I'm back from a toy brand that sells mostly through its own web shop. They want a robotic horse toy for children from four years up. It is a robot only in its story: the child poses it by hand, and there are no batteries. It stands on four legs as a horse, then rears up and stands on two, with its forelegs as arms. They expect to sell 150,000 a year at a middle price. Cost matters, but returns have hurt them more: their last figure came back with limp limbs and cracked elbows.

What they need:
- On all fours it fits a mailer space of 310 x 100 x 220 mm (length, width, height). Upright it stands at least 280 mm tall.
- It weighs no more than 320 g.
- It carries their existing rider and saddle, 250 g together, on its back. Either forehoof takes their 40 g accessory, which has a 3.2 mm round peg.
- Every limb stays where the child leaves it, and moves with no more than 10 N at its end.
- On all fours with its rider it stands on a 10 degree slope. Upright it stands unaided on a level shelf.
- A 67 N pull in any direction on a hoof, the head or the tail, as in the toy abuse tests, must neither free a piece nor leave it bent.
- It meets EN 71 and ASTM F963, and is used indoors.
- It arrives complete, with nothing for a parent to fit.

Their style sheet fixes the look: silver armoured body, black hooves and joints, ivory tail, and machinery showing on the legs. The mane falls to the left, and they paint it and the eyes themselves. Processes and suppliers are open.

**Design reasoning**

**Two stances from one set of joints**

Both stances need only fore-and-aft swing, so I lay all fifteen axes across the body: neck, head, tail, and three in each leg. Ball joints at shoulders and hips would give more poses. They would also let the legs splay under the rider, and neither stance gains from that.

The upright height sets the skeleton. With hind links of 59.5 and 38.5 mm and a sole 20.8 mm below the last axis, the hips stand at about 119 mm. The neck axis is 101.5 mm above them, the head axis another 78 mm, and the ears 21 mm more: about 320 mm. On all fours the same body measures 274 x 88 x 200 mm.

Rearing turns the torso by 90 degrees, so the face has to come down again. It starts 45 degrees below level. Lowering the neck by 32 degrees and the head by 5 leaves it 8 degrees above level, so the neck gets 35 degrees downward and 15 upward. The hock needs 38 degrees to straighten the left hind leg and has 51. The tail swings down to the shelf as a third foot.

**Holding a pose without cracking an elbow**

First, what must be held. Horse and rider weigh 520 g, or 5.1 N. If the hind legs take it all on their toes, 37 mm ahead of the right hock, or 46 mm facing up a 10 degree slope, that hock sees up to 2.55 x 46 = 117 N mm, or 0.12 N m. A foreleg held out level with the accessory asks 0.4 N x 109 mm plus about 0.01 N m for the leg, some 0.055 N m at the shoulder. I aim for 0.15 N m at knees, hocks and fetlocks, and 0.3 N m at shoulders and hips.

Detents would hold well, but a 15 degree click moves a forehoof by 109 x 0.26 = 28 mm, and four soles would never meet the floor together. A plain tight pin is the cheap answer and probably the cause of those cracked elbows: 0.1 mm of interference on a 4.6 mm pin stretches the eye by up to 2.2 %, about where ABS yields. A steel rivet is strong, but so stiff that hundredths of a millimetre separate limp from cracked.

So each leg pin is an acetal rivet with a spring in its cap. The cap is dished and bears on its rim. It is held sprung by 0.05 mm while the far end is staked, so the staked head takes up the scatter of the stack. The cap then draws the links together on a ring 0.2 mm high, which is the brake. Three small crush ribs centre the stem with 0.16 mm of grip. Lugs on the staked head key the pin to one link, so rubbing always happens at the same faces.

There are two sizes. Four large pins have an 8 mm cored stem and a 14.5 mm cap. Eight small ones have a solid 4.6 mm stem and an 11.2 mm cap.

The 67 N pull sizes them. Sideways on a hind hoof, 59.3 mm below the hock, it pries about the brake ring's edge at 6.65 mm: with the pull itself added, 67 x 59.3 / 6.65 + 67 = 664 N in the small pin, or 43 MPa at the thin end of its stem. At the hip it is 67 x 118.8 / 9.5 + 67 = 905 N, or 29 MPa in the tube. Acetal yields at about 65 MPa. Bending, the notches at both ends and the toe's longer lever are not in these sums and must be worked out. The small pin's staked head is 7.5 mm wide and presses on about 27.6 mm² of step, 664 / 27.6 = 24 MPa. A 5.9 mm head would have only 10.7 mm², and at 62 MPa it could sink in. The wider recess costs the eye round it about 7 % of its strength in bending.

**Neck, head and tail**

Staked pins here would tie each neck half to its torso half, and the seams of head, neck and torso would all have to close in one stroke. These joints turn on spigots moulded into the shells instead. The right spigot of each pair is split into four fingers, which a land in the eye springs by 0.2 mm on the diameter. The left one enters unseen as the shells close, so it only gets a running fit. Fingers and lands are each held to 0.05 mm either way, which leaves a grip of 0.1 to 0.3 mm. I estimate slip at 0.08 N m for the neck, 0.03 for the head and 0.025 for the tail, and the lands will be tuned on the first shots.

A fin on the neck stops between two ribbed posts in the torso. A tongue on the neck runs in a slot in the head, whose ends are the stops.

**Shells, hooves and tools**

A solid torso filling 60 % of its 164 x 71 x 54 mm box would weigh about 390 g in ABS, over the limit by itself. Blow moulding would hollow it cheaply but cannot form bosses and spigots inside. At 150,000 a year, injection moulding pays for its tools, so all 32 pieces are moulded, from 22 different shapes.

Body and leg links are silver ABS, which takes fine detail and closes with solvent cement. The general wall is 2.5 mm. Torso, neck and head part down the middle, with dowels on the left halves and sockets on the right. Behind each leg the torso wall is 3.2 mm, with a ribbed boss that brings it to 6.5 mm under the pin's head.

The upper legs are open shells, hollow toward the body, where the core also forms the imitation machinery. Hooves are black PVC, which takes knocks on the floor and grips a shelf. The forehooves are cored from the palm, the rear ones from the sole. The tail is ivory PVC, hollowed by a slide into an open channel.

Upright, the belly becomes the front of the figure and the torso seam would run straight down it. I cover part of it with a fixed hatch, cemented behind the wall.

**Closing it up**

Each leg is built from the hoof upward, staking a pin at each hinge. Two legs go onto each open torso half, where the tool reaches the large pins from inside. The neck halves are cemented, then the head halves round the neck's tongue. Neck and tail press onto the split spigots of the right torso half, the hatch goes into its rebate, and the left half closes over them. Nothing is bought in, and there are no cables. Nothing comes apart again either: a broken toy is replaced, which I accept because there is nothing for a child to unscrew.

**Against the brief**

- Size on all fours: met, 274 x 88 x 200 mm. Upright height: met, about 320 mm.
- Mass: estimated at 270 g, to be weighed.
- Rider and accessory: the joints have about 1.3 times the torque they need if the slip torques come out as planned; to be tested. The peg hole is only about 3 mm deep and widens outward from 3.2 mm, so it can't grip the peg: it must become deeper and tighter, and its hold on the accessory must be tried. So must the saddle's fit on this back.
- Hand force: the rear fetlock is worst, 0.15 N m / 20.8 mm = 7.2 N once settled. New joints will be stiffer; to be tested.
- Holding a pose: to be tested, also after long play, since creep and wear slacken the brakes. The tail is weakest. At the loosest limits I estimate it barely holds its own weight, so its land must grip harder.
- Standing: I estimate tipping at 17 degrees with the rider, and at only 5 to 6 degrees upright. Both to be tested.
- 67 N on a hoof: missed. Eyes and cannons reach an estimated 35 to 46 MPa, where ABS begins to yield. There is no margin. The leg eyes and cannons must grow thicker outward, where the mailer leaves (100 - 88) / 2 = 6 mm a side; they are still to be sized, along with the swing of shoulders and hips, which ends where the legs meet each other or the body, and will add some grams. The model below has none of the changes in this list yet, and it can't be released until those for the peg hole and for the pulls on hoof, tail and head are in.
- 67 N on the tail: missed. The ears that carry it begin to yield at an estimated 20 N sideways at the tip. They are slim to suit the rump. They need more than 67 / 20 = 3.4 times that strength, so they must be thickened at the expense of the rump's line, and the tail's own root and its spigots made strong enough for the same pull.
- 67 N on the head: missed if the toy is held by one hind hoof, since the hind cannon then yields at an estimated 28 N at the neck. On all fours the head's axis is 218 mm from the left hock and the neck's 141 mm, so a pull on the head takes a cannon at least 67 / 28 x 218 / 141 = 3.7 times as strong, and stouter pins: does the brand want this grip covered, at the price of bulkier legs? Held by the body: missed too. A sideways pull at the muzzle bends the neck's tongue to about 67 x 52 / (9 x 6.6² / 6) = 53 MPa, so it must be made thicker.
- EN 71 and ASTM F963: to be tested, including the plasticiser in the PVC. That can also migrate into the ABS it touches and crack it, so a non-migrating grade must be found.
- Arrives complete: met.
- Look: met as drawn, with silver body, black hooves and pins, ivory tail, machinery on the legs and the mane to the left.
- Cost: not costed. Twenty-two shapes and twelve staking operations are where the money goes.

design.py (build123d, millimetres) builds the pieces and their assembly, and ends with product, the parts list, where each made piece names the folder of its shop programs. Its other words: bodies: what moves as one, the first standing still; joins: how the copies of a body hold; joints: a tree, each at 0 in the pose drawn; stops: copies that meet at the end of a range; order: each copy with the way it comes from, and how far; show: about six seconds of the product at work; set: formed after fitting; carries: the load of its use; yearly: how many are made in a year; spec: the ratings, loads, sizes and flows of such a product; drives: what moves each axis; tolerances: datums, sizes and fits that matter, by piece. Part 1 of 2:

FILE: design.py
"""Convertible cyborg horse: a hand-posed toy of 32 mouldings on 15 friction pivots. Its legs are riveted by their black pins; neck, head and tail turn on sprung spigots.

Each piece is drawn lying on its side: x toward the tail, y up, z outward, which is also the way its mould opens.
A moulding is its outside (what the cavity forms) less its inside (what the core forms).
Directions on a piece count from +x toward +y. Joint angles turn about the horse's +y: a hanging leg swings forward, the head rises.
"""
import math
from bisect import bisect
from functools import cache
from itertools import accumulate

from build123d import *


LEFT, RIGHT = 1, -1
WALL = 2.5
DRAFT = 1
PLAY = 0.2  # between faces that pass each other
FIT = 0.15  # by which a hole is larger than its pin
LEAD = 0.3  # lead-in chamfers
ROOT_R = 0.3  # at the root of a pin or spigot
LINE_W, LINE_DEEP, LINE_FADED = 0.9, 0.6, 0.2  # engraved seams, which fade where the torso's skin runs along the pull

# ---------------------------------------------------------------- skeleton
SHOULDER, HIP, TAIL_AT = (-48, 106), (62, 112.5), (90, 134.5)
NECK_AT = (-39.5, 121.5)
HEAD_AT = (-60, 51)  # on the neck
ARM_L, FORE_CANNON_L, HAUNCH_L, HIND_CANNON_L = 54.5, 32, 59.5, 38.5
SEAT = 27  # half the torso's width where the legs lie on it

# The pose: each leg link's angle from plumb, and the head's from level
ARM_POSE, FORE_CANNON_POSE, HEAD_POSE = -17.5, 6, -45
HAUNCH_POSE = {LEFT: -24, RIGHT: -19.5}
LEFT_HIND_CANNON_POSE = 14


def polar(radius, angle, about=(0, 0)):
    return about[0] + radius * math.cos(math.radians(angle)), about[1] + radius * math.sin(math.radians(angle))


def below(pivot, length, pose):
    """The lower pivot of a hanging link."""
    return polar(length, 270 - pose, pivot)


KNEE = below(SHOULDER, ARM_L, ARM_POSE)
FRONT_FETLOCK = below(KNEE, FORE_CANNON_L, FORE_CANNON_POSE)
HOCK = {side: below(HIP, HAUNCH_L, pose) for side, pose in HAUNCH_POSE.items()}
FRONT_HOOF_H, REAR_HOOF_H = FRONT_FETLOCK[1], below(HOCK[LEFT], HIND_CANNON_L, LEFT_HIND_CANNON_POSE)[1]
HIND_CANNON_POSE = {side: math.degrees(math.acos((hock[1] - REAR_HOOF_H) / HIND_CANNON_L)) for side, hock in HOCK.items()}
REAR_FETLOCK = {side: below(HOCK[side], HIND_CANNON_L, HIND_CANNON_POSE[side]) for side in HOCK}
POLL = (NECK_AT[0] + HEAD_AT[0], NECK_AT[1] + HEAD_AT[1])

# Travel from the pose. Tail, shoulders and hips have no stops of their own: they swing until the tail or a hoof meets the body or the other leg.
NECK_RANGE, HEAD_RANGE, TAIL_RANGE = (-35, 15), (-30, 12), (-142.7, 23.6)
SHOULDER_RANGE = {LEFT: (-68.3, 249.8), RIGHT: (-67.4, 249.8)}
HIP_RANGE = {LEFT: (-253.8, 47.6), RIGHT: (-259.2, 42.5)}

# ---------------------------------------------------------------- joints
# A leg's pin is its axle, its brake and a rivet. It is staked while its dished cap is held sprung, so its head takes up all scatter of the stack,
# and the cap then draws the two links together on a brake ring, without end float. Three ribs in the turning link's hole grip the stem, and lugs
# of the head key it to the other link. Once settled, shoulders and hips slip at about 0.3 N m, knees, hocks and fetlocks at 0.15 N m.
LARGE_STEM, SMALL_STEM = (8, 11, 1.8), (4.6, 7.5, 1.7)  # (stem under the cap, staked head, its height)
LARGE_STEM_BORE = 4.4
PRELOAD, CAP_DISH, CAP_RIM = 0.05, 0.1, 1  # how far a cap's rim is sprung, the room under the cap, the rim's width
GATE_POCKET_W, GATE_POCKET_DEEP = 2, 0.4  # in a cap's rim, so that the gate's vestige clears the link that turns round it
LUG_W, LUG_H = 1, 0.8
GRIP = 0.16  # by which a pin is larger than the circle of its ribs
CRUSH_RIB_R, CRUSH_RIB_L = 0.4, 1.5
BRAKE_W = 1.7

# Neck, head and tail each turn on two hollow spigots. The right one is their brake: it is split into four fingers that spring against a land in the eye.
# The left one, which enters unseen as the shells close, has a running fit. Once settled, the neck slips at about 0.08 N m, the head at 0.03 and the tail at 0.025.
NECK_SPIGOT_D, SPIGOT_D, SPIGOT_L, SPIGOT_T = 11, 8, 4.8, 2
FINGER_T, SLIT_W, SLIT_R, SLIT_SINK = 2.8, 1.2, 0.4, 4  # at neck and head the slits run on so far into the boss behind the spigot
TAIL_SPIGOT_L = {LEFT: 2.6, RIGHT: 7.4}  # the tail's ears have no boss, so its fingers reach past the seam
EYE_LAND, LAND_GRIP, BORE_DRAFT = 1.4, 0.2, 0.7  # the land's length, by how much it is smaller than the spigot, and the eye's draft
GRIP_BAND = 0.05  # plus or minus, on the diameters of fingers and lands

# Lap hinges. z = 0 is a leg's inner face; the lower link has the inner eye with the brake ring, the upper link the outer eye.
LAP, EYE_TOP, EYE_D, EYE_GAP, EYE_RIM_H, HOOF_FACE = 6, 11.4, 13.5, 0.45, 0.8, -1
EYE_ROOT_R, HEAD_LEDGE = 0.7, 2.6  # the radius where an eye leaves its link; the step on which a small pin's head bears
SMALL_CAP_D, SMALL_CAP_T, SMALL_HEAD_CROWN = 11.2, 1.3, 0.8
CROSS_D, CROSS_W, CROSS_H, CROSS_FIELD_H, CROSS_SPOT_D = 9.2, 2.5, 1.3, 0.25, 3
KNEE_PIN_TURN, FRONT_PIN_TURN, HOCK_PIN_TURN, REAR_PIN_TURN = 30, 10, 0, 20  # on the link that each is keyed to
# The directions of each link's (rear, front) shoulder at a hinge, which are its stops
ARM_END, FORE_CANNON_TOP = (26, 166), (-36, 216)
FORE_CANNON_END, FRONT_HOOF_TOP = (50, 166), (-52, 174)
HAUNCH_END, HIND_CANNON_TOP = (-5, 172), (-18, 235)
HIND_CANNON_END, REAR_HOOF_TOP = (55, 160), (-50, 166)

# Shoulders and hips
LARGE_CAP_D, LARGE_CAP_T, CAP_BOSS_D, CAP_SLOT_W, CAP_SLOT_DEEP = 14.5, 2.7, 10.5, 2, 0.9
RECESS_D, RECESS_FLOOR, RECESS_STEP = 21, 12, 0.8
MARK_W, MARK_H, MARK_ARC, TWIN_MARK_W, TWIN_MARK_PITCH = 2.8, 0.8, 44, 1.6, 2.7
HUB_D, BRAKE_D = 11.8, 19  # a leg's hub, and the ring wall round it that bears on the torso
SEAT_T, SEAT_BOSS_D, SEAT_BOSS_FACE = 3.2, 13, 20.5
SHOULDER_RIB_L, SEAT_RIB_L = 30, 40  # the rib from a shoulder's boss to the neck's, and the other ribs behind the seats
SHOULDER_SEAT_D, HIP_SEAT_D = 27, 46
SHOULDER_PIN_TURN, HIP_PIN_TURN = 20, -30

# Neck, head and tail
NECK_BOSS_D, TORSO_BOSS_D, NECK_FACE, EYE_L = 15, 14, 15.8, 5
FIN_WAY, FIN_HALF, FIN_R, FIN_T, NECK_STOP_R = -50, 7, 34, 2.5, 31.5  # the neck's stop fin
SOCKET_AT, SOCKET_R, SLOT_R = (-59.6, 50.6), 19.3, 18.6  # the hollow for the head is wider at the throat, where the jaw swings in
TONGUE_WAY, TONGUE_HALF, TONGUE_T, TONGUE_W, TONGUE_EYE_D, HEAD_BOSS_D = 30, 18, 3.3, 9, 13.5, 11
TAIL_ROOT_D, TAIL_EAR_T, TAIL_EAR_WAY, TAIL_NOTCH_R = 12, 3.2, 215, 10.5

# Pins and sockets between the halves, and ribs
POST_D, DOWEL_D, DOWEL_L, DOWEL_PLAY, RIB_T = 4.1, 2, 2.5, 0.2, 1.4
TORSO_POSTS = [(-50, 87), (4, 85), (20, 127), (62, 133), (82, 112.5), (62, 93)]
TORSO_RIBS, TORSO_RIB_FOOT, STOP_RIB_L = [-2, 12], 14, 34
NECK_POSTS = [(-18, -7), (16, 8), (-28, 22), (-22, 52)]
HEAD_POSTS = [(-14, -2), (-27, -2)]

# Belly hatch
HATCH_AT, HATCH_TILT, HATCH_L, HATCH_W, HATCH_CROWN, HATCH_GAP = (29.5, 79.4), 13.5, 20, 26.6, 2.7, 1.4
HATCH_LEDGE, HATCH_TONGUE, HATCH_LAP, GLUE_LINE = 4.5, 1.3, 1.5, 0.05  # its flange lies behind the wall all round

# ---------------------------------------------------------------- shapes: rows (ax, ay, bx, by, high, n, lean), see skin()
TORSO_ROWS = [
    (-71, 108),
    (-69.5, 99.5, -69.5, 116.5, 14.5, 2.2, -0.05), (-65, 90, -65, 127.5, 23, 2.8, -0.1), (-56, 81.5, -56, 137, 27.3, 3.3, -0.1),
    (-44, 76, -44, 142, 27.7, 3.4, -0.1), (-30, 73, -30, 144, 26.3, 3.4, -0.13), (-17, 73, -17, 142, 24.8, 3.2, -0.18),
    (-7, 73.5, -7, 138.3, 24.3, 3.2, -0.2), (10, 75, 10, 136.3, 23.7, 3.4, -0.15), (26, 78.3, 26, 136.5, 23.3, 3.4, -0.1),
    (37, 81.5, 37, 138.3, 26.5, 3.3, 0), (48, 83.5, 48, 141.3, 32.5, 4.5, 0), (62, 83.5, 62, 142.7, 35.5, 5.3, 0),
    (75, 86, 75, 140, 35, 4.8, 0), (85.6, 93.3, 85.6, 132.7, 31, 3.3, 0), (91, 102, 91, 123.5, 19, 2.3, 0),
    (93.1, 112.5)]
# The collar's opening round the neck's axis: (direction, inner radius, outer radius, half width)
COLLAR_ENDS, COLLAR_R = (38, 224), 32
COLLAR = [(41, 23, 41, 5.5), (49, 14, 49, 10.5), (65, 9, 54, 14.5), (90, 7, 56, 16.2), (125, 7, 56, 16.5), (160, 7, 56, 16), (192, 9, 54, 14.7), (212, 14, 49, 11), (221, 23, 41, 5.7)]
NECK_ROWS = [
    (17, -22),
    (24.3, -13.5, 6.5, -27, 8.5, 2.3, 0), (27.7, 1, -7.5, -27, 14.3, 2.5, 0), (23, 15.5, -23.5, -22, 16.3, 2.8, 0.08), (13, 25, -30.3, -8.5, 15, 2.7, 0.14),
    (3.8, 38.6, -34, 4.3, 12.3, 2.4, 0.18), (-6.6, 52.8, -39, 17.8, 11, 2.5, 0.25), (-18.8, 64.4, -42, 31, 10.3, 2.6, 0.25), (-31.3, 71.7, -50, 40, 9.5, 2.6, 0.25),
    (-44, 76, -56, 51, 7.3, 2.4, 0.2), (-55, 76.2, -60, 59, 5, 2.4, 0.15), (-64.5, 73.2, -65.5, 64.5, 3.4, 2.3, 0.1),
    (-69.5, 68.5)]
HEAD_ROWS = [
    (18.2, 0),
    (15.7, 9.2, 15.7, -9.2, 8.8, 2.3, 0), (9.2, 15.7, 9.2, -15.7, 12.6, 2.9, 0.03), (0, 18, 0, -18, 13.6, 3.3, 0.03), (-8, 16.3, -8, -17.3, 12.6, 3.1, -0.03),
    (-15, 13, -15, -14.8, 10.5, 2.9, -0.08), (-21, 9.7, -21, -13.3, 8.4, 2.8, -0.08), (-28, 8.5, -28, -12.9, 6.9, 2.8, 0),
    (-33.5, 8.2, -33.5, -12.8, 6.5, 3, 0), (-37.4, 6, -37.4, -9.2, 5, 3, 0),
    (-39, -1.5)]
EAR_AT, EAR_WAY = 11.8, 77  # an ear's distance from the seam, and the way it points
EAR_ROWS = [(6.5, 3.8), (10.8, 5.3, 2.9, 7, 3, 2.3, 0), (12, 10.5, 3.9, 12, 3, 2.3, 0), (12, 16, 5.9, 17, 2.4, 2.3, 0), (11.3, 20.3, 8, 20.8, 1.5, 2.1, 0), (10, 23)]
ARM_PARTING, HAUNCH_PARTING = 4.4, 2.3
ARM_ROWS = [
    (0, 14.2),
    (-8.3, 12.4, 8.5, 12.4, 6.6, 2.2, 0), (-14.5, 7.4, 14.9, 7.4, 10, 2.5, 0), (-17.3, 0, 17.8, 0, 11.4, 2.8, 0), (-16.2, -10, 16.8, -10, 10.8, 2.8, 0),
    (-12.2, -19, 13.2, -19, 9.5, 2.8, 0), (-8.7, -28, 9.7, -28, 8.2, 3.1, 0), (-7.8, -38, 8.3, -38, 7.4, 3.4, 0), (-8.3, -47, 9.4, -47, 7.3, 3.4, 0),
    (-8.7, -55, 10, -55, 7.2, 3.4, 0)]
ARM_ROOM = [
    (0, 11.5),
    (-6.9, 10, 7, 10, 7.4, 2.2, 0), (-11.9, 6, 12.2, 6, 11.8, 2.6, 0), (-14.4, 0, 14.9, 0, 13.7, 2.9, 0), (-13.4, -9.3, 14, -9.3, 13.2, 2.9, 0),
    (-9.6, -18, 10.6, -18, 11.9, 3, 0), (-5.9, -28, 6.9, -28, 10.5, 3.5, 0), (-5, -37, 5.5, -37, 9.9, 3.8, 0), (-4.7, -43, 5.7, -43, 8.7, 3.8, 0),
    (0.5, -45.5)]
HAUNCH_ROWS = [
    (0, 25),
    (-12.5, 21.7, 12.5, 21.7, 7.7, 2.2, 0), (-21.7, 12.5, 21.7, 12.5, 12.5, 2.4, 0), (-25, 0, 25.3, 0, 14.3, 2.5, 0), (-24.2, -11, 23.2, -11, 13.9, 2.5, 0),
    (-20.8, -21, 16.1, -21, 12.2, 2.5, 0), (-16.3, -31, 8, -31, 10.2, 2.6, 0), (-12, -41, 6.6, -41, 9, 2.7, 0), (-9, -49, 7.8, -49, 9.1, 2.9, 0),
    (-9.8, -55.5, 9.8, -55.5, 9.5, 3.2, 0), (-10.7, -62, 12.3, -62, 9.2, 3.2, 0)]
HAUNCH_ROOM = [
    (0, 22.4),
    (-11.2, 19.4, 11.2, 19.4, 7.8, 2.2, 0), (-19.4, 11.2, 19.4, 11.2, 12.7, 2.4, 0), (-22.4, 0, 22.7, 0, 14.5, 2.5, 0), (-21.7, -10.3, 20.8, -10, 14.2, 2.5, 0),
    (-18.4, -20, 13.8, -19.6, 12.5, 2.6, 0), (-13.8, -30, 5.6, -30, 10.5, 2.8, 0), (-9.4, -40.5, 4, -41, 9, 3, 0), (-6.3, -47.5, 4.9, -48, 8.2, 3.2, 0),
    (0, -50.7)]
FORE_CANNON_ROWS = [(-9.3, -1.5, 8.6, -1.5, 5.7, 3, 0.05), (-8.6, -6, 8, -6, 5.6, 3, 0.05), (-6.8, -12, 6.1, -12, 5.3, 3.4, 0.05),
                    (-6.7, -19, 5.5, -19, 5.2, 3.4, 0.05), (-9, -26, 6.5, -26, 5.6, 3, 0.05), (-9.8, -31.5, 6.5, -31.5, 5.7, 3, 0.05)]
HIND_CANNON_ROWS = [(-8.3, -0.5, 11, -0.5, 5.7, 3, 0.05), (-8.2, -7, 8, -7, 5.6, 3, 0.05), (-7.7, -15, 5.5, -15, 5.3, 3.4, 0.05),
                    (-7.9, -24, 5.5, -24, 5.2, 3.4, 0.05), (-9.7, -32, 6.8, -32, 5.6, 3, 0.05), (-10.2, -37.5, 6.4, -37.5, 5.7, 3, 0.05)]
# A cannon's sunk panel outside and its pocket inside: (x, y, width, length)
FORE_PANEL, HIND_PANEL = (-0.3, -15.8, 7.4, 13.4), (-0.9, -19.2, 7, 20)
PANEL_DEEP, POCKET_TOP, BEAD_D, BEAD_PITCH, HOSE_FACE = 0.9, 8.4, 4.4, 2.9, 3
FRONT_HOOF_ROWS = [(-9.5, 2, 4.5, 2, 5.4, 2.6, 0), (-11.5, -2, 5, -2, 7, 2.6, 0), (-14.7, -8, 5, -8, 8.4, 3, 0),
                   (-18.3, -14, 4.2, -14, 9.2, 3.4, 0), (-20.2, -19, 3.4, -19, 9.3, 3.6, 0), (-19, -23, 1.8, -23, 8.2, 3.6, 0)]
REAR_HOOF_ROWS = [(-9.5, 3.5, 4.5, 3.5, 5.6, 2.6, 0), (-13, -1.5, 5.8, -1.5, 7.4, 2.8, 0), (-17.3, -8, 5.7, -8, 8.9, 2.8, 0),
                  (-21.2, -14, 3.8, -14, 10, 3, 0), (-22.8, -18.5, 2, -18.5, 10.6, 3, 0), (-22.3, -21.5, 0.3, -21.5, 10.2, 3, 0)]
# A front hoof is a fist: it is hollow from its palm, and its sole is grooved between the knuckles
PALM, PALM_FLOOR, PALM_DRAFT = [(-15.5, -18.5), (0, -18.5), (1.2, -8.7), (-10, -8.7)], 10, 3
KNUCKLE_GAPS, KNUCKLE_GAP_D, KNUCKLE_GAP_DEEP, FINGER_TIP_FLOOR = [-3, -7.5, -12], 2.4, 0.7, -2
# The hollow in a rear sole, which draws forward by its lean: (x, height, z, length, width)
SOLE_LEAN = 16
REAR_SOLE = [(-11, 0, 6, 17.5, 14.5), (-6.8, 10.5, 6, 14.5, 10.5), (-10, 15, 6, 3, 7.5)]
GUN_HOLE_D, GUN_HOLE_END = 3.2, (-15.3, -15)
TAIL_ROWS = [
    (0.5, -5.2, 2, 5, 4.3, 3, 0), (4.3, -8.5, 10, 3.7, 4.6, 3.2, 0), (8.6, -14, 21, -4, 5.7, 3.4, -0.1), (12.1, -25, 31.3, -17.5, 7, 3.4, -0.2),
    (13, -40, 38.5, -34, 8.2, 3.4, -0.25), (14.4, -56, 42, -50, 9.1, 3.4, -0.25), (20.8, -72, 46, -66, 9.5, 3.4, -0.25), (27, -87, 49.7, -81, 9.3, 3.2, -0.2),
    (36, -98, 53.3, -93, 7, 2.6, -0.1),
    (50.5, -101.7)]
# The tail's channel opens this way: (along, half width, depth) from a plane in front of the tail
CHANNEL_AT, CHANNEL_WAY, CHANNEL_ENDS, SLIDE_L = (-11, -5.5), 205, (4.6, 110.5), 40
CHANNEL = [(6.7, 1.9, 23), (12, 2.5, 26.6), (19, 3.1, 29), (32, 4.3, 31.2), (48, 5.4, 30.2), (64, 6.4, 26.4), (80, 6.7, 23.3), (95, 6.2, 20.6), (106, 4.3, 17)]
CHANNEL_RIM = [[(2.5, -9), (9.5, -13), (13.4, -24.5), (14.7, -39.5), (15.8, -53), (18.3, -63)], [(22.3, -64.5), (25, -73), (29.3, -86.5), (36.7, -97), (39, -103)]]

# ---------------------------------------------------------------- surface detail: paths on the side view
COLLAR_SEAM = [(-9, 143), (-11.5, 138.5), (-16, 136.8), (-24, 136.5), (-35, 137), (-45.5, 135.5), (-54, 132.3), (-61, 126.3), (-66, 118), (-68.5, 108), (-67.5, 98), (-66, 89)]
ARMOUR_SEAM = [(-6, 133.5), (-11, 131), (-17.5, 129.3), (-25.5, 128.7), (-36.5, 128.7), (-45.5, 127.7), (-54, 125), (-61, 120), (-65.5, 112.5), (-66.3, 104)]
BACK_SEAM = [(-11.7, 138.3), (-10, 135.5), (-6, 133.5), (4, 132), (16.5, 131), (27, 130), (37.5, 131.3), (43, 134), (46.8, 136.9)]
RUMP_SEAM = [(59.5, 145), (57, 142.3), (53, 140.5), (47, 137), (39.5, 130), (35.3, 122), (33.5, 112.5), (34.3, 104), (38, 95.5), (44, 88)]
# Over the rump the skin runs along the pull. There the seam's front edge is a square step, with no feather lip: its path seen from above (x, z)
RUMP_STEP, RUMP_STEP_W = [(56.9, -1), (56.6, 5), (55.2, 11), (51.7, 16.1), (48.1, 19.8), (44.5, 21.7), (41.5, 21.7)], 1.8
FLANK_SEAMS = [[(4, 132), (4.2, 121), (5, 106), (6, 94.5)], [(26.5, 130), (27, 119), (28, 106), (30, 96), (34, 88), (40, 85)]]
CHEST_FOLD, SHOULDER_BLADE = [(-63.5, 111), (-59.8, 116.3), (-54, 120), (-47.3, 122.3), (-37, 124.3)], [(-24, 127.5), (-21.3, 124.3), (-19, 119)]
BELLY_PANEL, BELLY_WINDOW, BELLY_PITCH = (1.8, 80.5, 27, 28), (86, 6, 13.5), 8.5  # (x, y, width, height); (y, width, height)
BELLY_PORT, BACK_SLOT = (-21.5, 80.5, 7.5, 4.3), (12.5, 4, 1.6, 0.9)  # (x, y, two radii); (x, length, half width, depth)
THROAT_PLATES = [[(-46, 34.5), (-37, 37.3), (-31.5, 27.5), (-44, 23.5)], [(-43, 20.3), (-24.5, 26.3), (-17.3, 13.5), (-37, 3.5)]]
RIVETS, RIVET_D = [(-38.2, 33.5), (-35.7, 29.2), (-26, 22.7), (-22, 15.8)], 2.4
THROAT_FOLDS = [[(-46, 36.5), (-40, 38.3), (-35, 42.5)], [(-46, 39.5), (-40, 41.5), (-35.5, 48)], [(-40.5, 43), (-38.3, 48), (-37.8, 55)]]
THROAT_TENDON = [(-32, 3.5), (-28.5, -1.5), (-25, -8)]
MANE_T = 2
FORELOCK_ROOT = (-62, 68)  # the neck's hollow ends here, and the forelock is solid
MANE_EDGE = [(-76, 60), (-50, 60), (-45, 64.5), (-41.5, 61.5), (-38.5, 57.5), (-33.5, 50), (-31, 45), (-27.5, 41), (-22.5, 36), (-22, 37.5), (-17.5, 33.3), (-13.5, 28.5), (-10.5, 28),
             (-10, 30), (-6.5, 28), (-0.5, 27), (6, 25.7), (11.5, 24.7), (17, 25.5)]
CREST_EDGE = [(-76, 68), (-64, 70), (-55, 72), (-44, 71.5), (-33.5, 67), (-23, 59.5), (-11.5, 48), (-1, 35), (7, 27), (11.5, 24.7), (17, 25.5)]
MANE_PARTINGS = [
    [(-59, 76), (-62, 74.5), (-65, 72.5), (-67, 70)], [(-55.5, 77), (-58, 75), (-60, 73), (-62, 70)], [(-53, 77), (-54, 75), (-55, 72.5), (-55.5, 69)],
    [(-52, 77), (-49.5, 74), (-48.3, 71), (-48, 66)], [(-49, 77), (-45, 73.5), (-43.3, 69), (-42.7, 62)], [(-46, 76.5), (-41, 72.5), (-38.7, 66), (-38, 57)],
    [(-42, 76), (-36.5, 71), (-34.3, 63), (-34, 51)], [(-38, 75), (-32, 69), (-30, 59), (-30, 44)], [(-33, 73), (-26.3, 64), (-27.3, 52), (-26, 40)],
    [(-29, 71), (-22.3, 61), (-23.5, 48), (-22, 37)], [(-24, 67.5), (-17.5, 57), (-19, 45), (-17, 33)], [(-19, 63.5), (-14, 54), (-15.5, 41), (-13, 29)],
    [(-15, 60), (-10.3, 50), (-11.3, 39), (-9.7, 29.5)], [(-11, 56), (-6.3, 46), (-7, 36), (-4.5, 28)], [(-7, 51.5), (-3, 43), (-2.3, 33), (2, 27)],
    [(-3, 46.5), (0, 39), (2.5, 31), (8, 26)], [(1.5, 41), (4, 35), (7.5, 29.5), (12, 26)]]
TAIL_PARTINGS = [
    [(7, -5.5), (15.8, -18), (18.3, -38), (20.3, -54), (23, -66)], [(7, -3.5), (19, -21), (23, -52), (31.3, -83), (46, -98)],
    [(8, -1), (21.5, -21), (26, -52), (35, -79), (53, -93)], [(24, -30), (27, -50), (32, -68), (41, -81), (53, -86.5)],
    [(9, 1), (25, -21), (29.5, -47), (37, -67), (50, -75)], [(29, -30), (32, -45), (36, -57), (41, -64), (48, -67)],
    [(11, 1.5), (27, -17), (33.5, -38), (38, -52), (46, -60)], [(18, -2), (29, -16), (35, -31), (38.5, -43), (43.5, -50.5)]]
BROW = [(-17, 10.3), (-11.5, 12.3), (-5.5, 11.8), (0.5, 8.3)]
UPPER_LID, LOWER_LID = [(-15, 9.3), (-10, 10.2), (-4, 8.2)], [(-15.3, 8.8), (-13.3, 5.5), (-9, 5.3), (-4, 7.8)]
EYE_AT, EYE_WRINKLE = (-11, 7.6), (1.2, 3.4)  # wrinkles fan out from the lower lid, between these distances
NOSE_BONE = [(-17.5, 7), (-21, 6.2), (-25, 6)]
NOSE_WRINKLES = [[(-31.5, 7.3), (-28.7, 5.3), (-28.7, 1.8)], [(-29, 7.6), (-26.8, 6), (-26.5, 3.2)]]
CHEEK_BONE, CHEEK_EDGE = [(-21, 2.3), (-12, 0.8), (-4, 1.8), (1.5, 7)], [(-21, 1.2), (-16, -1.8), (-14, -6), (-13.5, -11), (-11.5, -17)]
NOSTRIL = [(-37, 5.3), (-34.5, 6.3), (-31.5, 5.3), (-31, 2.5), (-34, 0.8), (-37.5, 1.7)]
LIPS = [(-40, -1.2), (-35, -1.3), (-31, -2.6), (-29, -5.5), (-31.3, -8.3), (-35.5, -8.2), (-40, -7.3)]
MOUTH, TOOTH_PITCH = [(-40, -4.3), (-35, -4.7), (-30.5, -5.5)], 1.7
SNARL = [[(-31.5, -0.3), (-27, -0.7), (-24.7, -4.5), (-25.5, -10)], [(-28, 2), (-23.5, 0.5), (-21.3, -3.5), (-22, -9)]]
GUARD, GUARD_RIBS, GUARD_PITCH, GUARD_DEEP = [(-13, -22.5), (-0.5, -22.5), (-0.5, -47), (-13, -47)], 3, 7.3, 0.45
FINGER_GAPS, HEEL_GROOVES = [-8.8, -13.2, -17.6], [-11.5, -15.5]
HOOF_RING, HOOF_ARC = (-13.8, -14.5, 5.2), (4.2, -40, 65)  # x, y, diameter; radius and ends of the line behind it
HOOF_NOTCH = [(-13.5, 1.8), (-10.8, -1.3), (-8.3, -4.3)]  # between a rear hoof's wall and the tongue before its fetlock
THUMB_MARKS = [(-13.7, -9.5), (-16.6, -14.5)]


# ---------------------------------------------------------------- sculpting
def spline(knots, values, level=(False, False)):
    """A cubic spline as a function; each end is straight, or level."""
    gaps = [b - a for a, b in zip(knots, knots[1:])]
    rates = [(b - a) / g for a, b, g in zip(values, values[1:], gaps)]
    rows = [(0, 2, 1, 6 * rates[0] / gaps[0]) if level[0] else (0, 1, 0, 0)]
    rows += [(g, 2 * (g + h), h, 6 * (q - p)) for g, h, p, q in zip(gaps, gaps[1:], rates, rates[1:])]
    rows += [(1, 2, 0, -6 * rates[-1] / gaps[-1]) if level[1] else (0, 1, 0, 0)]
    swept = [(0, 0)]
    for before, own, after, load in rows:
        pivot = own - before * swept[-1][0]
        swept.append((after / pivot, (load - before * swept[-1][1]) / pivot))
    bends = [0]
    for after, load in swept[:0:-1]:
        bends.insert(0, load - after * bends[0])

    def value(t):
        i = min(max(bisect(knots, t) - 1, 0), len(gaps) - 1)
        u = (t - knots[i]) / gaps[i]
        v = 1 - u
        return v * values[i] + u * values[i + 1] + ((v**3 - v) * bends[i] + (u**3 - u) * bends[i + 1]) * gaps[i] ** 2 / 6

    return value


def flowing(points, steps=12):
    """Points at even steps on a smooth line through the given ones."""
    knots = [0, *accumulate(math.dist(a, b) for a, b in zip(points, points[1:]))]
    x, y = (spline(knots, values) for values in zip(*points))
    return [(x(t), y(t)) for t in (knots[-1] * k / steps for k in range(steps + 1))]


def nearest(line, x, y):
    """How far a point is from a line of points, and how far along it (0 to 1)."""
    best = (math.inf, 0)
    for k, ((ax, ay), (bx, by)) in enumerate(zip(line, line[1:])):
        dx, dy = bx - ax, by - ay
        u = min(max(((x - ax) * dx + (y - ay) * dy) / (dx * dx + dy * dy), 0), 1)
        best = min(best, (math.hypot(x - ax - u * dx, y - ay - u * dy), (k + u) / (len(line) - 1)))
    return best


def within(line, margin, lift):
    xs, ys = zip(*line)
    x0, x1, y0, y1 = min(xs) - margin, max(xs) + margin, min(ys) - margin, max(ys) + margin
    return lambda x, y: lift(x, y) if x0 < x < x1 and y0 < y < y1 else 0


def ridge(width, height, *path, ends=(0.25, 0.25)):
    """Relief: a round ridge along a path, or a furrow if its height is negative. It runs out over these shares of its length."""
    line = flowing(path)

    def lift(x, y):
        off, along = nearest(line, x, y)
        run = min(1, (along + 0.02) / (ends[0] + 0.02), (1.02 - along) / (ends[1] + 0.02))
        return height * run * (2 - run) * max(0, 1 - (2 * off / width) ** 2) ** 2

    return within(line, width / 2, lift)


def mound(width, height, at):
    """Relief: a round swelling, or a dimple."""
    return within([at], width / 2, lambda x, y: height * max(0, 1 - (2 * math.dist(at, (x, y)) / width) ** 2) ** 2)


def pad(edge, height, *corners):
    """Relief: a raised or sunk field with a soft edge of that width."""
    line = [*corners, corners[0]]

    def lift(x, y):
        inside = sum((a[1] > y) != (b[1] > y) and x < a[0] + (y - a[1]) * (b[0] - a[0]) / (b[1] - a[1]) for a, b in zip(line, line[1:])) % 2
        u = min(max(0.5 + nearest(line, x, y)[0] / edge * (1 if inside else -1), 0), 1)
        return height * u * u * (3 - 2 * u)

    return within(line, edge / 2, lift)


def sections(rows, step, count, relief=(), under=None, inset=0):
    """The points of a skin, section by section. See skin()."""
    tips = [len(rows[0]) == 2, len(rows[-1]) == 2]
    rows = [(*r, *r, 0, *rows[1 if r is rows[0] else -2][5:]) if len(r) == 2 else r for r in rows]
    knots = [0, *accumulate(math.hypot((math.dist(p[:2], q[:2]) + math.dist(p[2:4], q[2:4])) / 2, (q[4] - p[4]) / 2) for p, q in zip(rows, rows[1:]))]
    columns = zip(*(((ax + bx) / 2, (ay + by) / 2, n, lean, (bx - ax) / 2, (by - ay) / 2, high) for ax, ay, bx, by, high, n, lean in rows))
    curves = [spline(knots, column, tips if k < 4 else (False, False)) for k, column in enumerate(columns)]
    first, last, total = 0.4 * tips[0], knots[-1] - 0.4 * tips[1], round(knots[-1] / step)
    past = 3 if under is None else count // 2
    turns = [math.pi * (k + 0.5) / count for k in range(-past, count + past)]

    def point(row, turn):
        x, y, n, lean, dx, dy, high = row
        s = -math.cos(turn)
        return x + dx * s, y + dy * s, math.copysign(high * math.sqrt(1 - abs(s) ** n) * (1 + lean * s), math.sin(turn))

    out = []
    for i in range(total + 1):
        t = first + (last - first) * i / total
        row, ahead = ([c(u) for c in curves] for u in (t, t + 0.01))
        ring = []
        for turn in turns:
            p = point(row, turn)
            (ux, uy, uz), (vx, vy, vz) = ([b - a for a, b in zip(*pair)] for pair in ((p, point(ahead, turn)), (point(row, turn - 0.01), point(row, turn + 0.01))))
            normal = (uy * vz - uz * vy, uz * vx - ux * vz, ux * vy - uy * vx)
            lift = (sum(form(*p[:2]) for form in (under if p[2] < 0 and under is not None else relief)) - inset) / math.hypot(*normal)
            ring.append(tuple(a + lift * b for a, b in zip(p, normal)))
        out.append(ring)
    return out


def skin(rows, step=2.5, count=24, relief=(), under=None, inset=0, at=0):
    """A smooth solid, lofted through rows (ax, ay, bx, by, high, n, lean): each is a rib from a to b across the side outline, b to the left of the run.
    high: how far it stands out of its plane z = at; n: 2 an ellipse, 6 nearly square; lean: fuller toward b. A row of two numbers is a round tip.
    relief lifts the upper side; under (a relief, or empty) gives it a lower side too; inset sinks all of it. step and count say how fine it is."""
    rings = [[(x, y, z + at) for x, y, z in ring] for ring in sections(rows, step, count, relief, under, inset)]
    surface = Face.make_surface_from_array_of_points(rings, tol=0, min_deg=3)
    start, rail, end, other_rail = surface.edges()
    closing = [(rail, other_rail.reversed()), *((edge, Edge.make_line(edge @ 0, edge @ 1)) for edge in (start, end))]
    body = Solid(Shell([surface, *(Face.make_surface_from_curves(*edges) for edges in closing)]))
    return body.split(Plane.XY.offset(at)) if under is None else body


# ---------------------------------------------------------------- features that many pieces share
def discs(d, *places):
    with BuildSketch() as sketch:
        with Locations(*(places or [(0, 0)])):
            Circle(d / 2)
    return sketch.sketch


def slab(width, height, at=(0, 0), turn=0, radius=0):
    with BuildSketch() as sketch:
        with Locations(at):
            RectangleRounded(width, height, radius, rotation=turn) if radius else Rectangle(width, height, rotation=turn)
    return sketch.sketch


def sector(radius, start, end, at=(0, 0)):
    with BuildSketch() as sketch:
        with BuildLine():
            Polyline(polar(radius, end, at), at, polar(radius, start, at))
            CenterArc(at, radius, start, end - start)
        make_face()
    return sketch.sketch


def rise(sketch, start, end, taper=DRAFT, mode=Mode.ADD):
    """Extrudes a sketch from one height to another, narrowing on the way."""
    facing = [face if face.normal_at().Z * (end - start) > 0 else -face for face in sketch.faces()]
    extrude([Pos(0, 0, start) * face for face in facing], amount=abs(end - start), taper=taper, mode=mode)


def funnel(at, d, start, end, flare=DRAFT, mode=Mode.ADD):
    """A round feature of diameter d at its start, which widens toward its end."""
    rise(discs(d + 2 * abs(end - start) * math.tan(math.radians(flare)), at), end, start, flare, mode)


def strokes(*paths, width=LINE_W):
    """The faces of engraved lines along smooth paths."""
    with BuildSketch() as sketch:
        for path in paths:
            line = [Vector(p) for p in flowing(path, 2 * len(path))]
            aside = [(line[min(k + 1, len(line) - 1)] - line[max(k - 1, 0)]).normalized().cross(Vector(0, 0, width / 2)) for k in range(len(line))]
            with BuildLine():
                one, other = ([p + way * n for p, n in zip(line, aside)] for way in (1, -1))
                for k in range(0, len(line) - 1, 2):
                    ThreePointArc(one[k:k + 3])
                    ThreePointArc(other[k:k + 3])
                Line(one[0], other[0])
                Line(one[-1], other[-1])
            make_face()
    return sketch.sketch


def border(shape):
    """An engraved line just inside the edge of a shape."""
    with BuildSketch() as sketch:
        add(shape)
        offset(amount=-LINE_W, mode=Mode.SUBTRACT)
    return sketch.sketch


def engrave(sketch, floor, start=-1, above=None):
    """Sinks a sketch into the piece, down to a second skin. above: a level sketch that is sunk into its top likewise."""
    with BuildPart(mode=Mode.PRIVATE) as tool:
        extrude(Pos(0, 0, start) * sketch, amount=40, dir=(0, 0, 1))
        if above:
            extrude(above, amount=40, dir=(0, 1, 0))
        add(floor, mode=Mode.SUBTRACT)
    add(tool.part, mode=Mode.SUBTRACT)


def posts(places):
    """On a core: room for the posts on which two halves meet."""
    for at in places:
        funnel(at, POST_D, -0.1, SEAT, DRAFT / 2, Mode.SUBTRACT)


def dowelled(outside, inside, places, side):
    """The outside and inside of a half shell: the left one gets dowels on its posts, the right one sockets."""
    with BuildPart() as half:
        if side == LEFT:
            add(outside)
            with BuildPart(mode=Mode.PRIVATE) as dowel:
                rise(discs(DOWEL_D - DOWEL_PLAY), 0, -DOWEL_L, 0)
                chamfer(dowel.faces().sort_by(Axis.Z)[0].edges(), LEAD)
            with Locations(*places):
                add(dowel.part)
        else:
            add(inside)
            rise(discs(DOWEL_D, *places), 0, DOWEL_L + LEAD, 0)
    return (half.part, inside) if side == LEFT else (outside, half.part)


def moulding(outside, inside, side=LEFT):
    with BuildPart() as piece:
        add(outside)
        add(inside, mode=Mode.SUBTRACT)
    return piece.part if side == LEFT else mirror(piece.part, Plane.XY)


def turned(profile, at=(0, 0), mode=Mode.ADD):
    """Revolves a profile of (radius, z) about a place."""
    with BuildPart(mode=Mode.PRIVATE) as part:
        with BuildSketch(Plane.XZ):
            Polygon((0, profile[0][1]), *profile, (0, profile[-1][1]), align=None)
        revolve(axis=Axis.Z)
    add(Pos(at) * part.part, mode=mode)


def pocket(at, d, floor, mouth, mode):
    """The room for the other link's eye, rounded where this link's eye leaves it."""
    with BuildPart(mode=Mode.PRIVATE) as room:
        funnel(at, d, floor, mouth)
        fillet(room.faces().sort_by(Axis.Z)[0 if mouth > floor else -1].edges(), EYE_ROOT_R)
    add(room.part, mode=mode)


def brake_ring(at, d, face):
    """The low ring on which a leg's pivot bears and rubs."""
    with BuildSketch(mode=Mode.PRIVATE) as ring:
        with Locations(at):
            Circle(d / 2)
            Circle(d / 2 - BRAKE_W, mode=Mode.SUBTRACT)
    rise(ring.sketch, face, face + PLAY, 0)


def stem_r(stem, depth):
    """A pin's radius that far under its cap."""
    return stem[0] / 2 - depth * math.tan(math.radians(DRAFT / 2))


def pin_hole(at, stem, cap, mouth, end, ribs=False):
    """A hole that narrows as the pin does whose cap lies at that height. It has a lead-in, and may end in three crush ribs."""
    wide, narrow = (stem_r(stem, cap - z) + FIT / 2 for z in (mouth - LEAD, end))
    with BuildPart(mode=Mode.PRIVATE) as hole:
        turned([(narrow, end), (wide, mouth - LEAD), (wide + LEAD + PLAY, mouth + PLAY)], at)
        for way in (90, 210, 330) * ribs:
            turned([(CRUSH_RIB_R, end), (CRUSH_RIB_R, end + CRUSH_RIB_L), (CRUSH_RIB_R / 4, end + CRUSH_RIB_L + 1)],
                   polar(stem_r(stem, cap - end) - GRIP / 2 + CRUSH_RIB_R, way, at), Mode.SUBTRACT)
    add(hole.part, mode=Mode.SUBTRACT)


def lugs(at, stem, face, turn=0):
    """The four lugs of a staked head; on a core, the notches that they flow into."""
    with BuildSketch(mode=Mode.PRIVATE) as cross:
        with Locations(at):
            for way in (turn, turn + 90):
                Rectangle(stem[1] - 2 * LEAD, LUG_W, rotation=way)
    rise(cross.sketch, face, face + LUG_H, 0)


def bore(at, d, mouth, end, side, length=SPIGOT_L, mode=Mode.SUBTRACT):
    """The hole of an eye for a spigot of that length: a lead-in and the bearing. On the right it ends in the land that springs the fingers' tips."""
    way, deep, lead, land = math.copysign(1, end - mouth), abs(end - mouth), LEAD + PLAY, length - PLAY - EYE_LAND
    bearing = deep if side == LEFT else land - 2 * LEAD
    loose = PLAY / 2 + (bearing - lead) * math.tan(math.radians(BORE_DRAFT))
    steps = [(loose + lead, 0), (loose, lead), (PLAY / 2, bearing)]
    if side == RIGHT:
        steps += [(-LAND_GRIP / 2, land), (-LAND_GRIP / 2, deep)]
    turned([(d / 2 + wider, mouth + way * depth) for wider, depth in steps], at, mode)


def spigot(at, d, root, length, side, mode=Mode.ADD):
    """A spigot before it is hollowed. It tapers as its eye does; a right one ends in a straight band for the land."""
    r, tip = d / 2, root - length
    straight = [LEAD] if side == LEFT else [EYE_LAND + 2 * LEAD, LEAD]
    foot = r + (length - ROOT_R - straight[0]) * math.tan(math.radians(BORE_DRAFT))
    turned([(foot + ROOT_R, root), (foot, root - ROOT_R), *((r, tip + back) for back in straight), (r - LEAD, tip)], at, mode)


def with_spigots(inside, spigots, side):
    """A half shell's inside with room for its spigots (place, diameter, root, length, floor of the hollow, foot of the slits). The right ones are split."""
    with BuildPart() as room:
        add(inside)
        for at, d, root, length, floor, foot in spigots:
            spigot(at, d, root, length, side, Mode.SUBTRACT)
            rise(discs(d - 2 * (SPIGOT_T if side == LEFT else FINGER_T), at), root - length, floor)
            if side == RIGHT:
                for turn in (45, 135):
                    with BuildPart(mode=Mode.PRIVATE) as slit:
                        rise(slab(d + 4, SLIT_W + 0.2, at, turn), root - length, foot)
                        fillet(slit.faces().sort_by(Axis.Z)[-1].edges().sort_by(SortBy.LENGTH)[-2:], SLIT_R)
                    add(slit.part)
    return room.part


# ---------------------------------------------------------------- torso
SEATS = [(SHOULDER, SHOULDER_SEAT_D, SHOULDER_PIN_TURN), (HIP, HIP_SEAT_D, HIP_PIN_TURN)]
LARGE_CAP_AT = SEAT + PLAY + RECESS_FLOOR
SEAT_RIBS = [(SHOULDER_RIB_L, math.degrees(math.atan2(NECK_AT[1] - SHOULDER[1], NECK_AT[0] - SHOULDER[0]))), (SEAT_RIB_L, 0)]
STOP_SPREAD = FIN_HALF + math.degrees(math.asin(POST_D / 2 / NECK_STOP_R))
STOP_WAYS = [FIN_WAY - end + way * STOP_SPREAD for end, way in zip(NECK_RANGE, (1, -1))]
NECK_STOPS = [polar(NECK_STOP_R, way, NECK_AT) for way in STOP_WAYS]
HATCH_POST = polar(HATCH_LEDGE + HATCH_TONGUE + POST_D / 2 + PLAY, 90 + HATCH_TILT, HATCH_AT)
HATCH_FLANGE_L = HATCH_L + 2 * (HATCH_GAP + HATCH_LAP)
EYE_FACE = EYE_L + PLAY  # of the tail's ears and the head's bosses


def torso_relief():
    """The collar and the armour band below it stand proud; a muscle lies over the shoulder, between a fold and the edge of the shoulder blade."""
    beyond = [(-80, 85), (-80, 155), (-7, 155)]
    return [pad(3, 0.7, *flowing(COLLAR_SEAM, 24), *beyond), pad(4, 0.5, (-8, 140), *flowing(ARMOUR_SEAM, 20), (-66, 90), *beyond),
            ridge(9, 0.7, (-14, 143), (-24, 141), (-43, 139.5), (-60, 131), (-69, 116)), ridge(14, 0.6, (-44, 121), (-29, 122), (-23, 116), (-23, 104)),
            ridge(6, -0.45, *CHEST_FOLD), ridge(5, -0.4, *SHOULDER_BLADE, ends=(0.2, 0.5))]


def torso_lines():
    x, y, width, height = BELLY_PANEL
    with BuildSketch() as sketch:
        add(strokes(COLLAR_SEAM, ARMOUR_SEAM, BACK_SEAM, RUMP_SEAM, *FLANK_SEAMS))
        add(border(slab(width, height, (x, y), radius=2)))
        with Locations((x, BELLY_WINDOW[0])):
            with GridLocations(BELLY_PITCH, 0, 3, 1):
                RectangleRounded(*BELLY_WINDOW[1:], 1.5)
        with Locations(BELLY_PORT[:2]):
            Ellipse(*BELLY_PORT[2:])
            Ellipse(BELLY_PORT[2] - LINE_W, BELLY_PORT[3] - LINE_W, mode=Mode.SUBTRACT)
            Ellipse(BELLY_PORT[2] - 2, BELLY_PORT[3] - 2)
    return sketch.sketch


@cache
def torso_outside():
    with BuildPart() as torso:
        add(skin(TORSO_ROWS, 1.8, 56, torso_relief()))
        step = Plane.XZ.offset(-HIP[1]) * strokes(RUMP_STEP, width=RUMP_STEP_W)
        engrave(torso_lines(), skin(TORSO_ROWS, 1.8, 56, torso_relief(), inset=LINE_FADED, at=-LINE_DEEP), above=step)
        for at, d, _ in SEATS:
            funnel(at, d, SEAT + 1, SEAT - 6, 8)
        split(bisect_by=Plane.XY.offset(SEAT), keep=Keep.BOTTOM)
        for at, *_ in SEATS:
            brake_ring(at, BRAKE_D, SEAT)
            pin_hole(at, LARGE_STEM, LARGE_CAP_AT, SEAT, SEAT_BOSS_FACE - 1)
        # The tail's ear
        with BuildSketch(mode=Mode.PRIVATE) as ear:
            with Locations(polar(TAIL_ROOT_D / 2, TAIL_EAR_WAY, TAIL_AT)):
                SlotOverall(2 * TAIL_ROOT_D, TAIL_ROOT_D, rotation=TAIL_EAR_WAY)
        with BuildPart():
            extrude(ear.sketch, amount=EYE_FACE + TAIL_EAR_T, taper=DRAFT)
            fillet(faces().sort_by(Axis.Z)[-1].edges(), 0.8)
        # The slot in the back
        x, length, half, deep = BACK_SLOT
        rise(slab(length, 10, (x, TORSO_ROWS[8][3] + 5 - deep)), -1, half, mode=Mode.SUBTRACT)
    return torso.part


def hatch_rebate():
    """The bed of the hatch's flange in one half, with the crown down."""
    half, rim, ledge = HATCH_W / 2, HATCH_W / 2 + HATCH_TONGUE + PLAY, HATCH_LEDGE - GLUE_LINE
    with BuildPart() as rebate:
        with BuildSketch(Plane((0, 0, 0), x_dir=(0, 0, 1), z_dir=(-1, 0, 0))):
            with BuildLine():
                ThreePointArc((-half, ledge), (0, ledge - HATCH_CROWN), (half, ledge))
                Polyline((half, ledge), (rim, ledge), (rim, ledge + 4), (-half, ledge + 4), (-half, ledge))
            make_face()
        extrude(amount=(HATCH_FLANGE_L + PLAY) / 2, both=True)
        split(bisect_by=Plane.XY)
    return rebate.part


@cache
def torso_inside():
    collar = [(*polar(outer, way, NECK_AT), *polar(inner, way, NECK_AT), half, 6, 0) for way, inner, outer, half in COLLAR]
    with BuildPart() as room:
        add(skin(TORSO_ROWS, 3, 32, torso_relief()[:2], inset=WALL))
        split(bisect_by=Plane.XY.offset(SEAT - SEAT_T), keep=Keep.BOTTOM)
        add(skin([polar(COLLAR_R, COLLAR_ENDS[0], NECK_AT), *collar, polar(COLLAR_R, COLLAR_ENDS[1], NECK_AT)], 3, 32))
        # A ribbed boss behind each leg's seat takes the head of its pin
        for (at, _, turn), (length, way) in zip(SEATS, SEAT_RIBS):
            funnel(at, SEAT_BOSS_D, SEAT_BOSS_FACE, SEAT, mode=Mode.SUBTRACT)
            rise(slab(SEAT_RIB_L, RIB_T + 0.3, at, way + 90), SEAT, SEAT_BOSS_FACE + LEAD, mode=Mode.SUBTRACT)
            rise(slab(length, RIB_T + 0.3, at, way), SEAT, SEAT_BOSS_FACE + LEAD, mode=Mode.SUBTRACT)
            lugs(at, LARGE_STEM, SEAT_BOSS_FACE, turn)
        # The boss that carries the neck
        funnel(NECK_AT, TORSO_BOSS_D, NECK_FACE + PLAY, SEAT, mode=Mode.SUBTRACT)
        # The tail's notch, whose front edge stops it
        rise(discs(2 * TAIL_NOTCH_R, TAIL_AT), 0, EYE_FACE)
        # The hatch's window, and the rebate behind it in which the flange is cemented
        rise(slab(HATCH_L + 2 * HATCH_GAP, 16, HATCH_AT, HATCH_TILT), 0, HATCH_W / 2 + PLAY)
        add(Pos(HATCH_AT) * Rot(0, 0, HATCH_TILT) * hatch_rebate())
        # A rib takes the thrust of each neck stop into the wall
        for at, way, turn in zip(NECK_STOPS, STOP_WAYS, (90, -90)):
            rise(slab(STOP_RIB_L, RIB_T + 0.3, polar(STOP_RIB_L / 2, way + turn, at), way + turn), SEAT, -0.1, DRAFT / 2, Mode.SUBTRACT)
        for x in TORSO_RIBS:
            rise(slab(RIB_T + 0.3, 90, (x, 105)), SEAT, TORSO_RIB_FOOT, mode=Mode.SUBTRACT)
        posts([*TORSO_POSTS, *NECK_STOPS, HATCH_POST])
    return room.part


def torso(side):
    for_neck, for_tail = (NECK_AT, NECK_SPIGOT_D, NECK_FACE + PLAY, SPIGOT_L), (TAIL_AT, SPIGOT_D, EYE_FACE, TAIL_SPIGOT_L[side])
    spigots = [(*for_neck, SEAT - SEAT_T - 1.5, NECK_FACE + PLAY + SLIT_SINK), (*for_tail, EYE_FACE + 0.5, EYE_FACE - ROOT_R)]
    with BuildPart() as outside:
        add(torso_outside())
        if side == RIGHT:
            spigot(*for_tail, side)
    return dowelled(outside.part, with_spigots(torso_inside(), spigots, side), [*TORSO_POSTS, *NECK_STOPS, HATCH_POST], side)


def make_torso_left():
    return moulding(*torso(LEFT))


def make_torso_right():
    return moulding(*torso(RIGHT), RIGHT)


def make_belly_hatch():
    """Drawn with its crown down and its length along x. A fixed cover: its flange is cemented behind the wall, and is the floor of the dark gap at each end."""
    half, rim, back = HATCH_W / 2, HATCH_W / 2 + HATCH_TONGUE, HATCH_LEDGE + HATCH_TONGUE
    with BuildPart() as hatch:
        with BuildSketch(Plane.YZ):
            with BuildLine():
                for level in (HATCH_LEDGE, back):
                    ThreePointArc((-half, level), (0, level - HATCH_CROWN), (half, level))
                for way in (1, -1):
                    Polyline((way * half, HATCH_LEDGE), (way * rim, HATCH_LEDGE), (way * rim, back), (way * half, back))
            make_face()
        extrude(amount=HATCH_FLANGE_L / 2, both=True)
        with BuildSketch(Plane.YZ):
            with BuildLine():
                for level in (HATCH_CROWN, HATCH_LEDGE):
                    ThreePointArc((-half, level), (0, level - HATCH_CROWN), (half, level))
                for way in (1, -1):
                    Line((way * half, HATCH_CROWN), (way * half, HATCH_LEDGE))
            make_face()
        extrude(amount=HATCH_L / 2, both=True)
    return hatch.part


# ---------------------------------------------------------------- neck
def mane(side, edge, high):
    """The mane falls to the left; on the right only its crest shows."""
    return pad(edge, high, *(MANE_EDGE if side == LEFT else CREST_EDGE), (25, 40), (-20, 90), (-76, 90))

def neck_relief(side):
    strands = [[((p[0] + q[0]) / 2, (p[1] + q[1]) / 2) for p, q in zip(a, b)] for a, b in zip(MANE_PARTINGS[5:], MANE_PARTINGS[6:])]
    hair = [ridge(3, -1.15, *path, ends=(0.3, 0.05)) for path in MANE_PARTINGS]
    hair += [ridge(2.2, -0.45, *flowing(path, 6)[2 * (k % 2):5 + 2 * (k % 2)], ends=(0.4, 0.4)) for k, path in enumerate(strands)]
    field = mane(side, 1.8, 1)
    return [lambda x, y: field(x, y) * (MANE_T + sum(lock(x, y) for lock in hair)), *(ridge(2.6, -0.55, *fold) for fold in THROAT_FOLDS), ridge(5, -0.5, *THROAT_TENDON)]


def neck_lines():
    with BuildSketch() as sketch:
        for corners in THROAT_PLATES:
            with BuildSketch(mode=Mode.PRIVATE) as plate:
                Polygon(*corners[::-1], align=None)
                fillet(plate.vertices(), 3)
            add(border(plate.sketch))
        with Locations(*RIVETS):
            Circle(RIVET_D / 2)
            Circle(RIVET_D / 2 - 0.5, mode=Mode.SUBTRACT)
    return sketch.sketch


@cache
def neck_outside(side):
    with BuildPart() as neck:
        add(skin(NECK_ROWS, 0.6, 110 if side == LEFT else 48, neck_relief(side)))
        engrave(neck_lines(), skin(NECK_ROWS, inset=LINE_DEEP, at=-0.01))
        rise(discs(NECK_BOSS_D + 1), NECK_FACE - 3, NECK_FACE)
        split(bisect_by=Plane.XY.offset(NECK_FACE), keep=Keep.BOTTOM)
        bore((0, 0), NECK_SPIGOT_D, NECK_FACE, NECK_FACE - EYE_L - 1, side)
        rise(sector(FIN_R, FIN_WAY - FIN_HALF, FIN_WAY + FIN_HALF), 0, FIN_T, 0)
        # The hollow in which the head turns, and the tongue that carries it
        funnel(SOCKET_AT, 2 * SOCKET_R, -1, 20, 2, Mode.SUBTRACT)
        rise(sector(SOCKET_R + 1.2, TONGUE_WAY - TONGUE_HALF, TONGUE_WAY + TONGUE_HALF, HEAD_AT), 0, TONGUE_T)
        rise(slab(15, TONGUE_W, polar(7.5, TONGUE_WAY, HEAD_AT), TONGUE_WAY), 0, TONGUE_T)
        rise(discs(TONGUE_EYE_D, HEAD_AT), 0, EYE_L)
        bore(HEAD_AT, SPIGOT_D, EYE_L, 0, side)
    return neck.part


@cache
def neck_inside(side):
    with BuildPart() as room:
        add(skin([*NECK_ROWS[:-2], FORELOCK_ROOT], 2, 32, [mane(side, 6, 0.8)], inset=WALL))
        split(bisect_by=Plane.XY.offset(NECK_FACE - WALL), keep=Keep.BOTTOM)
        funnel(SOCKET_AT, 2 * (SOCKET_R + WALL - 0.5), -1, 20, 2, Mode.SUBTRACT)
        funnel((0, 0), NECK_BOSS_D, NECK_FACE - EYE_L, SEAT, mode=Mode.SUBTRACT)
        posts(NECK_POSTS)
    return room.part


def neck(side):
    return dowelled(neck_outside(side), neck_inside(side), NECK_POSTS, side)


def make_neck_left():
    return moulding(*neck(LEFT))


def make_neck_right():
    return moulding(*neck(RIGHT), RIGHT)


# ---------------------------------------------------------------- head, drawn with its face level
def head_relief():
    (x, y), gum = MOUTH[-1], (MOUTH[-1][1] - MOUTH[0][1]) / (MOUTH[-1][0] - MOUTH[0][0])
    teeth = [mound(2.3, 0.85, (x - along, y - gum * along + row)) for along in (1.8 + k * TOOTH_PITCH for k in range(5)) for row in (0.85, -0.85)]
    bristles = [ridge(1.1, -0.3, (x - 0.6, y - 1.2), (x + 0.7, y + 1.2)) for x, y in flowing(BROW, 10)[1:-1]]
    fan = [(at, math.degrees(math.atan2(at[1] - EYE_AT[1] - 2, at[0] - EYE_AT[0]))) for at in flowing(LOWER_LID, 10)[3:]]
    wrinkles = [ridge(1.2, -0.25, *(polar(out, way, at) for out in EYE_WRINKLE)) for at, way in fan]
    return [
        ridge(5.5, 1.7, *BROW, ends=(0.1, 0.2)), *bristles, ridge(3.5, -0.5, (-7, 14.7), (-1, 13), (2.3, 9)),
        ridge(5.5, -1.1, (-16, 8), (-10, 7.6), (-4, 8)), mound(6.5, 1.6, EYE_AT), *wrinkles, ridge(1.6, 0.6, *UPPER_LID), ridge(1.9, 0.75, *LOWER_LID, ends=(0.1, 0.2)),
        ridge(2.4, -0.35, *NOSE_BONE), ridge(7, 0.7, *CHEEK_BONE), ridge(3.6, -0.7, *CHEEK_EDGE, ends=(0.25, 0.1)),
        ridge(2.8, 1.1, *NOSTRIL, ends=(0.1, 0.1)), mound(4, -1.2, (-34.7, 3.6)), *(ridge(1.6, -0.4, *path) for path in NOSE_WRINKLES),
        ridge(2.8, 1, *LIPS, ends=(0, 0)), ridge(5, -1.2, *MOUTH, ends=(0, 0.12)), *teeth, *(ridge(2.6, 0.65, *fold) for fold in SNARL),
        mound(6, 0.7, (-33.5, -11.5)), ridge(1.6, -0.4, (1.8, 7), (4.5, 3.4), (9.5, 3.4))]


@cache
def head_outside():
    with BuildPart() as head:
        add(skin(HEAD_ROWS, 0.4, 100, head_relief()))
        add(skin(EAR_ROWS, 0.7, 20, [ridge(4, -1.7, (6.5, 6.5), (8, 13), (9.7, 21), ends=(0.15, 0.5))], under=(), at=EAR_AT))
    return head.part


@cache
def head_inside():
    way = TONGUE_WAY + HEAD_POSE
    with BuildPart() as room:
        add(skin(HEAD_ROWS, 2, 24, inset=WALL))
        # The ends of the slot stop the neck's tongue
        rise(sector(SLOT_R, way - TONGUE_HALF + HEAD_RANGE[0], way + TONGUE_HALF + HEAD_RANGE[1]), 0, TONGUE_T + 2 * PLAY)
        funnel((0, 0), HEAD_BOSS_D, EYE_FACE, SEAT, mode=Mode.SUBTRACT)
        posts(HEAD_POSTS)
    return room.part


def head(side):
    spigots = [((0, 0), SPIGOT_D, EYE_FACE, SPIGOT_L, HEAD_ROWS[3][4] - WALL, EYE_FACE + SLIT_SINK)]
    return dowelled(head_outside(), with_spigots(head_inside(), spigots, side), HEAD_POSTS, side)


def make_head_left():
    return moulding(*head(LEFT))


def make_head_right():
    return moulding(*head(RIGHT), RIGHT)


# ---------------------------------------------------------------- legs, each link drawn hanging from its upper pivot
def shoulders(at, start, end, parting):
    """Cuts a link back between two directions from a pivot; the faces have draft both ways from the parting."""
    def fan(z):
        apex = polar(-abs(z - parting) * math.tan(math.radians(DRAFT)) / math.sin(math.radians(end - start) / 2), (start + end) / 2, at)
        return Wire.make_polygon([(*p, z) for p in [apex, *(polar(18, start + (end - start) * k / 4, apex) for k in range(5))]])

    add(Solid.make_loft([fan(parting + rising) for rising in (-15, 0, 15)], ruled=True), mode=Mode.SUBTRACT)


def outer_eye(at, stops, parting):
    """The eye that turns on a small pin; the cap lies sunk in its rim."""
    shoulders(at, stops[1], stops[0] + 360, parting)
    rise(discs(EYE_D, at), LAP - 1, EYE_TOP + EYE_RIM_H)
    funnel(at, SMALL_CAP_D + 2 * FIT, EYE_TOP, EYE_TOP + 4, mode=Mode.SUBTRACT)
    pin_hole(at, SMALL_STEM, EYE_TOP, EYE_TOP, LAP + PLAY, ribs=True)


def outer_eye_core(at):
    pocket(at, EYE_D + 2 * EYE_GAP, LAP + PLAY, -8, Mode.ADD)


def inner_eye(stops, face=0):
    """The eye in which a small pin is staked."""
    shoulders((0, 0), *stops, LAP)
    pocket((0, 0), EYE_D + 2 * EYE_GAP, LAP, LAP + 14, Mode.SUBTRACT)
    rise(discs(EYE_D), LAP, face)
    funnel((0, 0), EYE_D + 0.4, face, -8, 15, Mode.SUBTRACT)
    brake_ring((0, 0), EYE_D - PLAY, LAP)
    pin_hole((0, 0), SMALL_STEM, EYE_TOP, LAP, HEAD_LEDGE)


def inner_eye_core(turn):
    """The recess for a small pin's head, with the notches that key it."""
    funnel((0, 0), SMALL_STEM[1] + FIT / 2, HEAD_LEDGE, HOOF_FACE - 0.5)
    lugs((0, 0), SMALL_STEM, HEAD_LEDGE, turn)


def recess_marks():
    """On the floor round a large cap: a block on a short arc above and below it, two narrow ones before and behind."""
    inner, reach = LARGE_CAP_D / 2 + LEAD, (RECESS_D - LARGE_CAP_D) / 2
    with BuildSketch() as marks:
        for way in (90, 270):
            add(sector(inner + LINE_W, way - MARK_ARC / 2, way + MARK_ARC / 2))
            add(slab(reach + 1, MARK_W, polar(inner + reach / 2 - 0.5, way), way))
        with GridLocations(2 * inner + reach - 1, TWIN_MARK_PITCH, 2, 2):
            Rectangle(reach + 1, TWIN_MARK_W)
        Circle(inner, mode=Mode.SUBTRACT)
    return marks.sketch
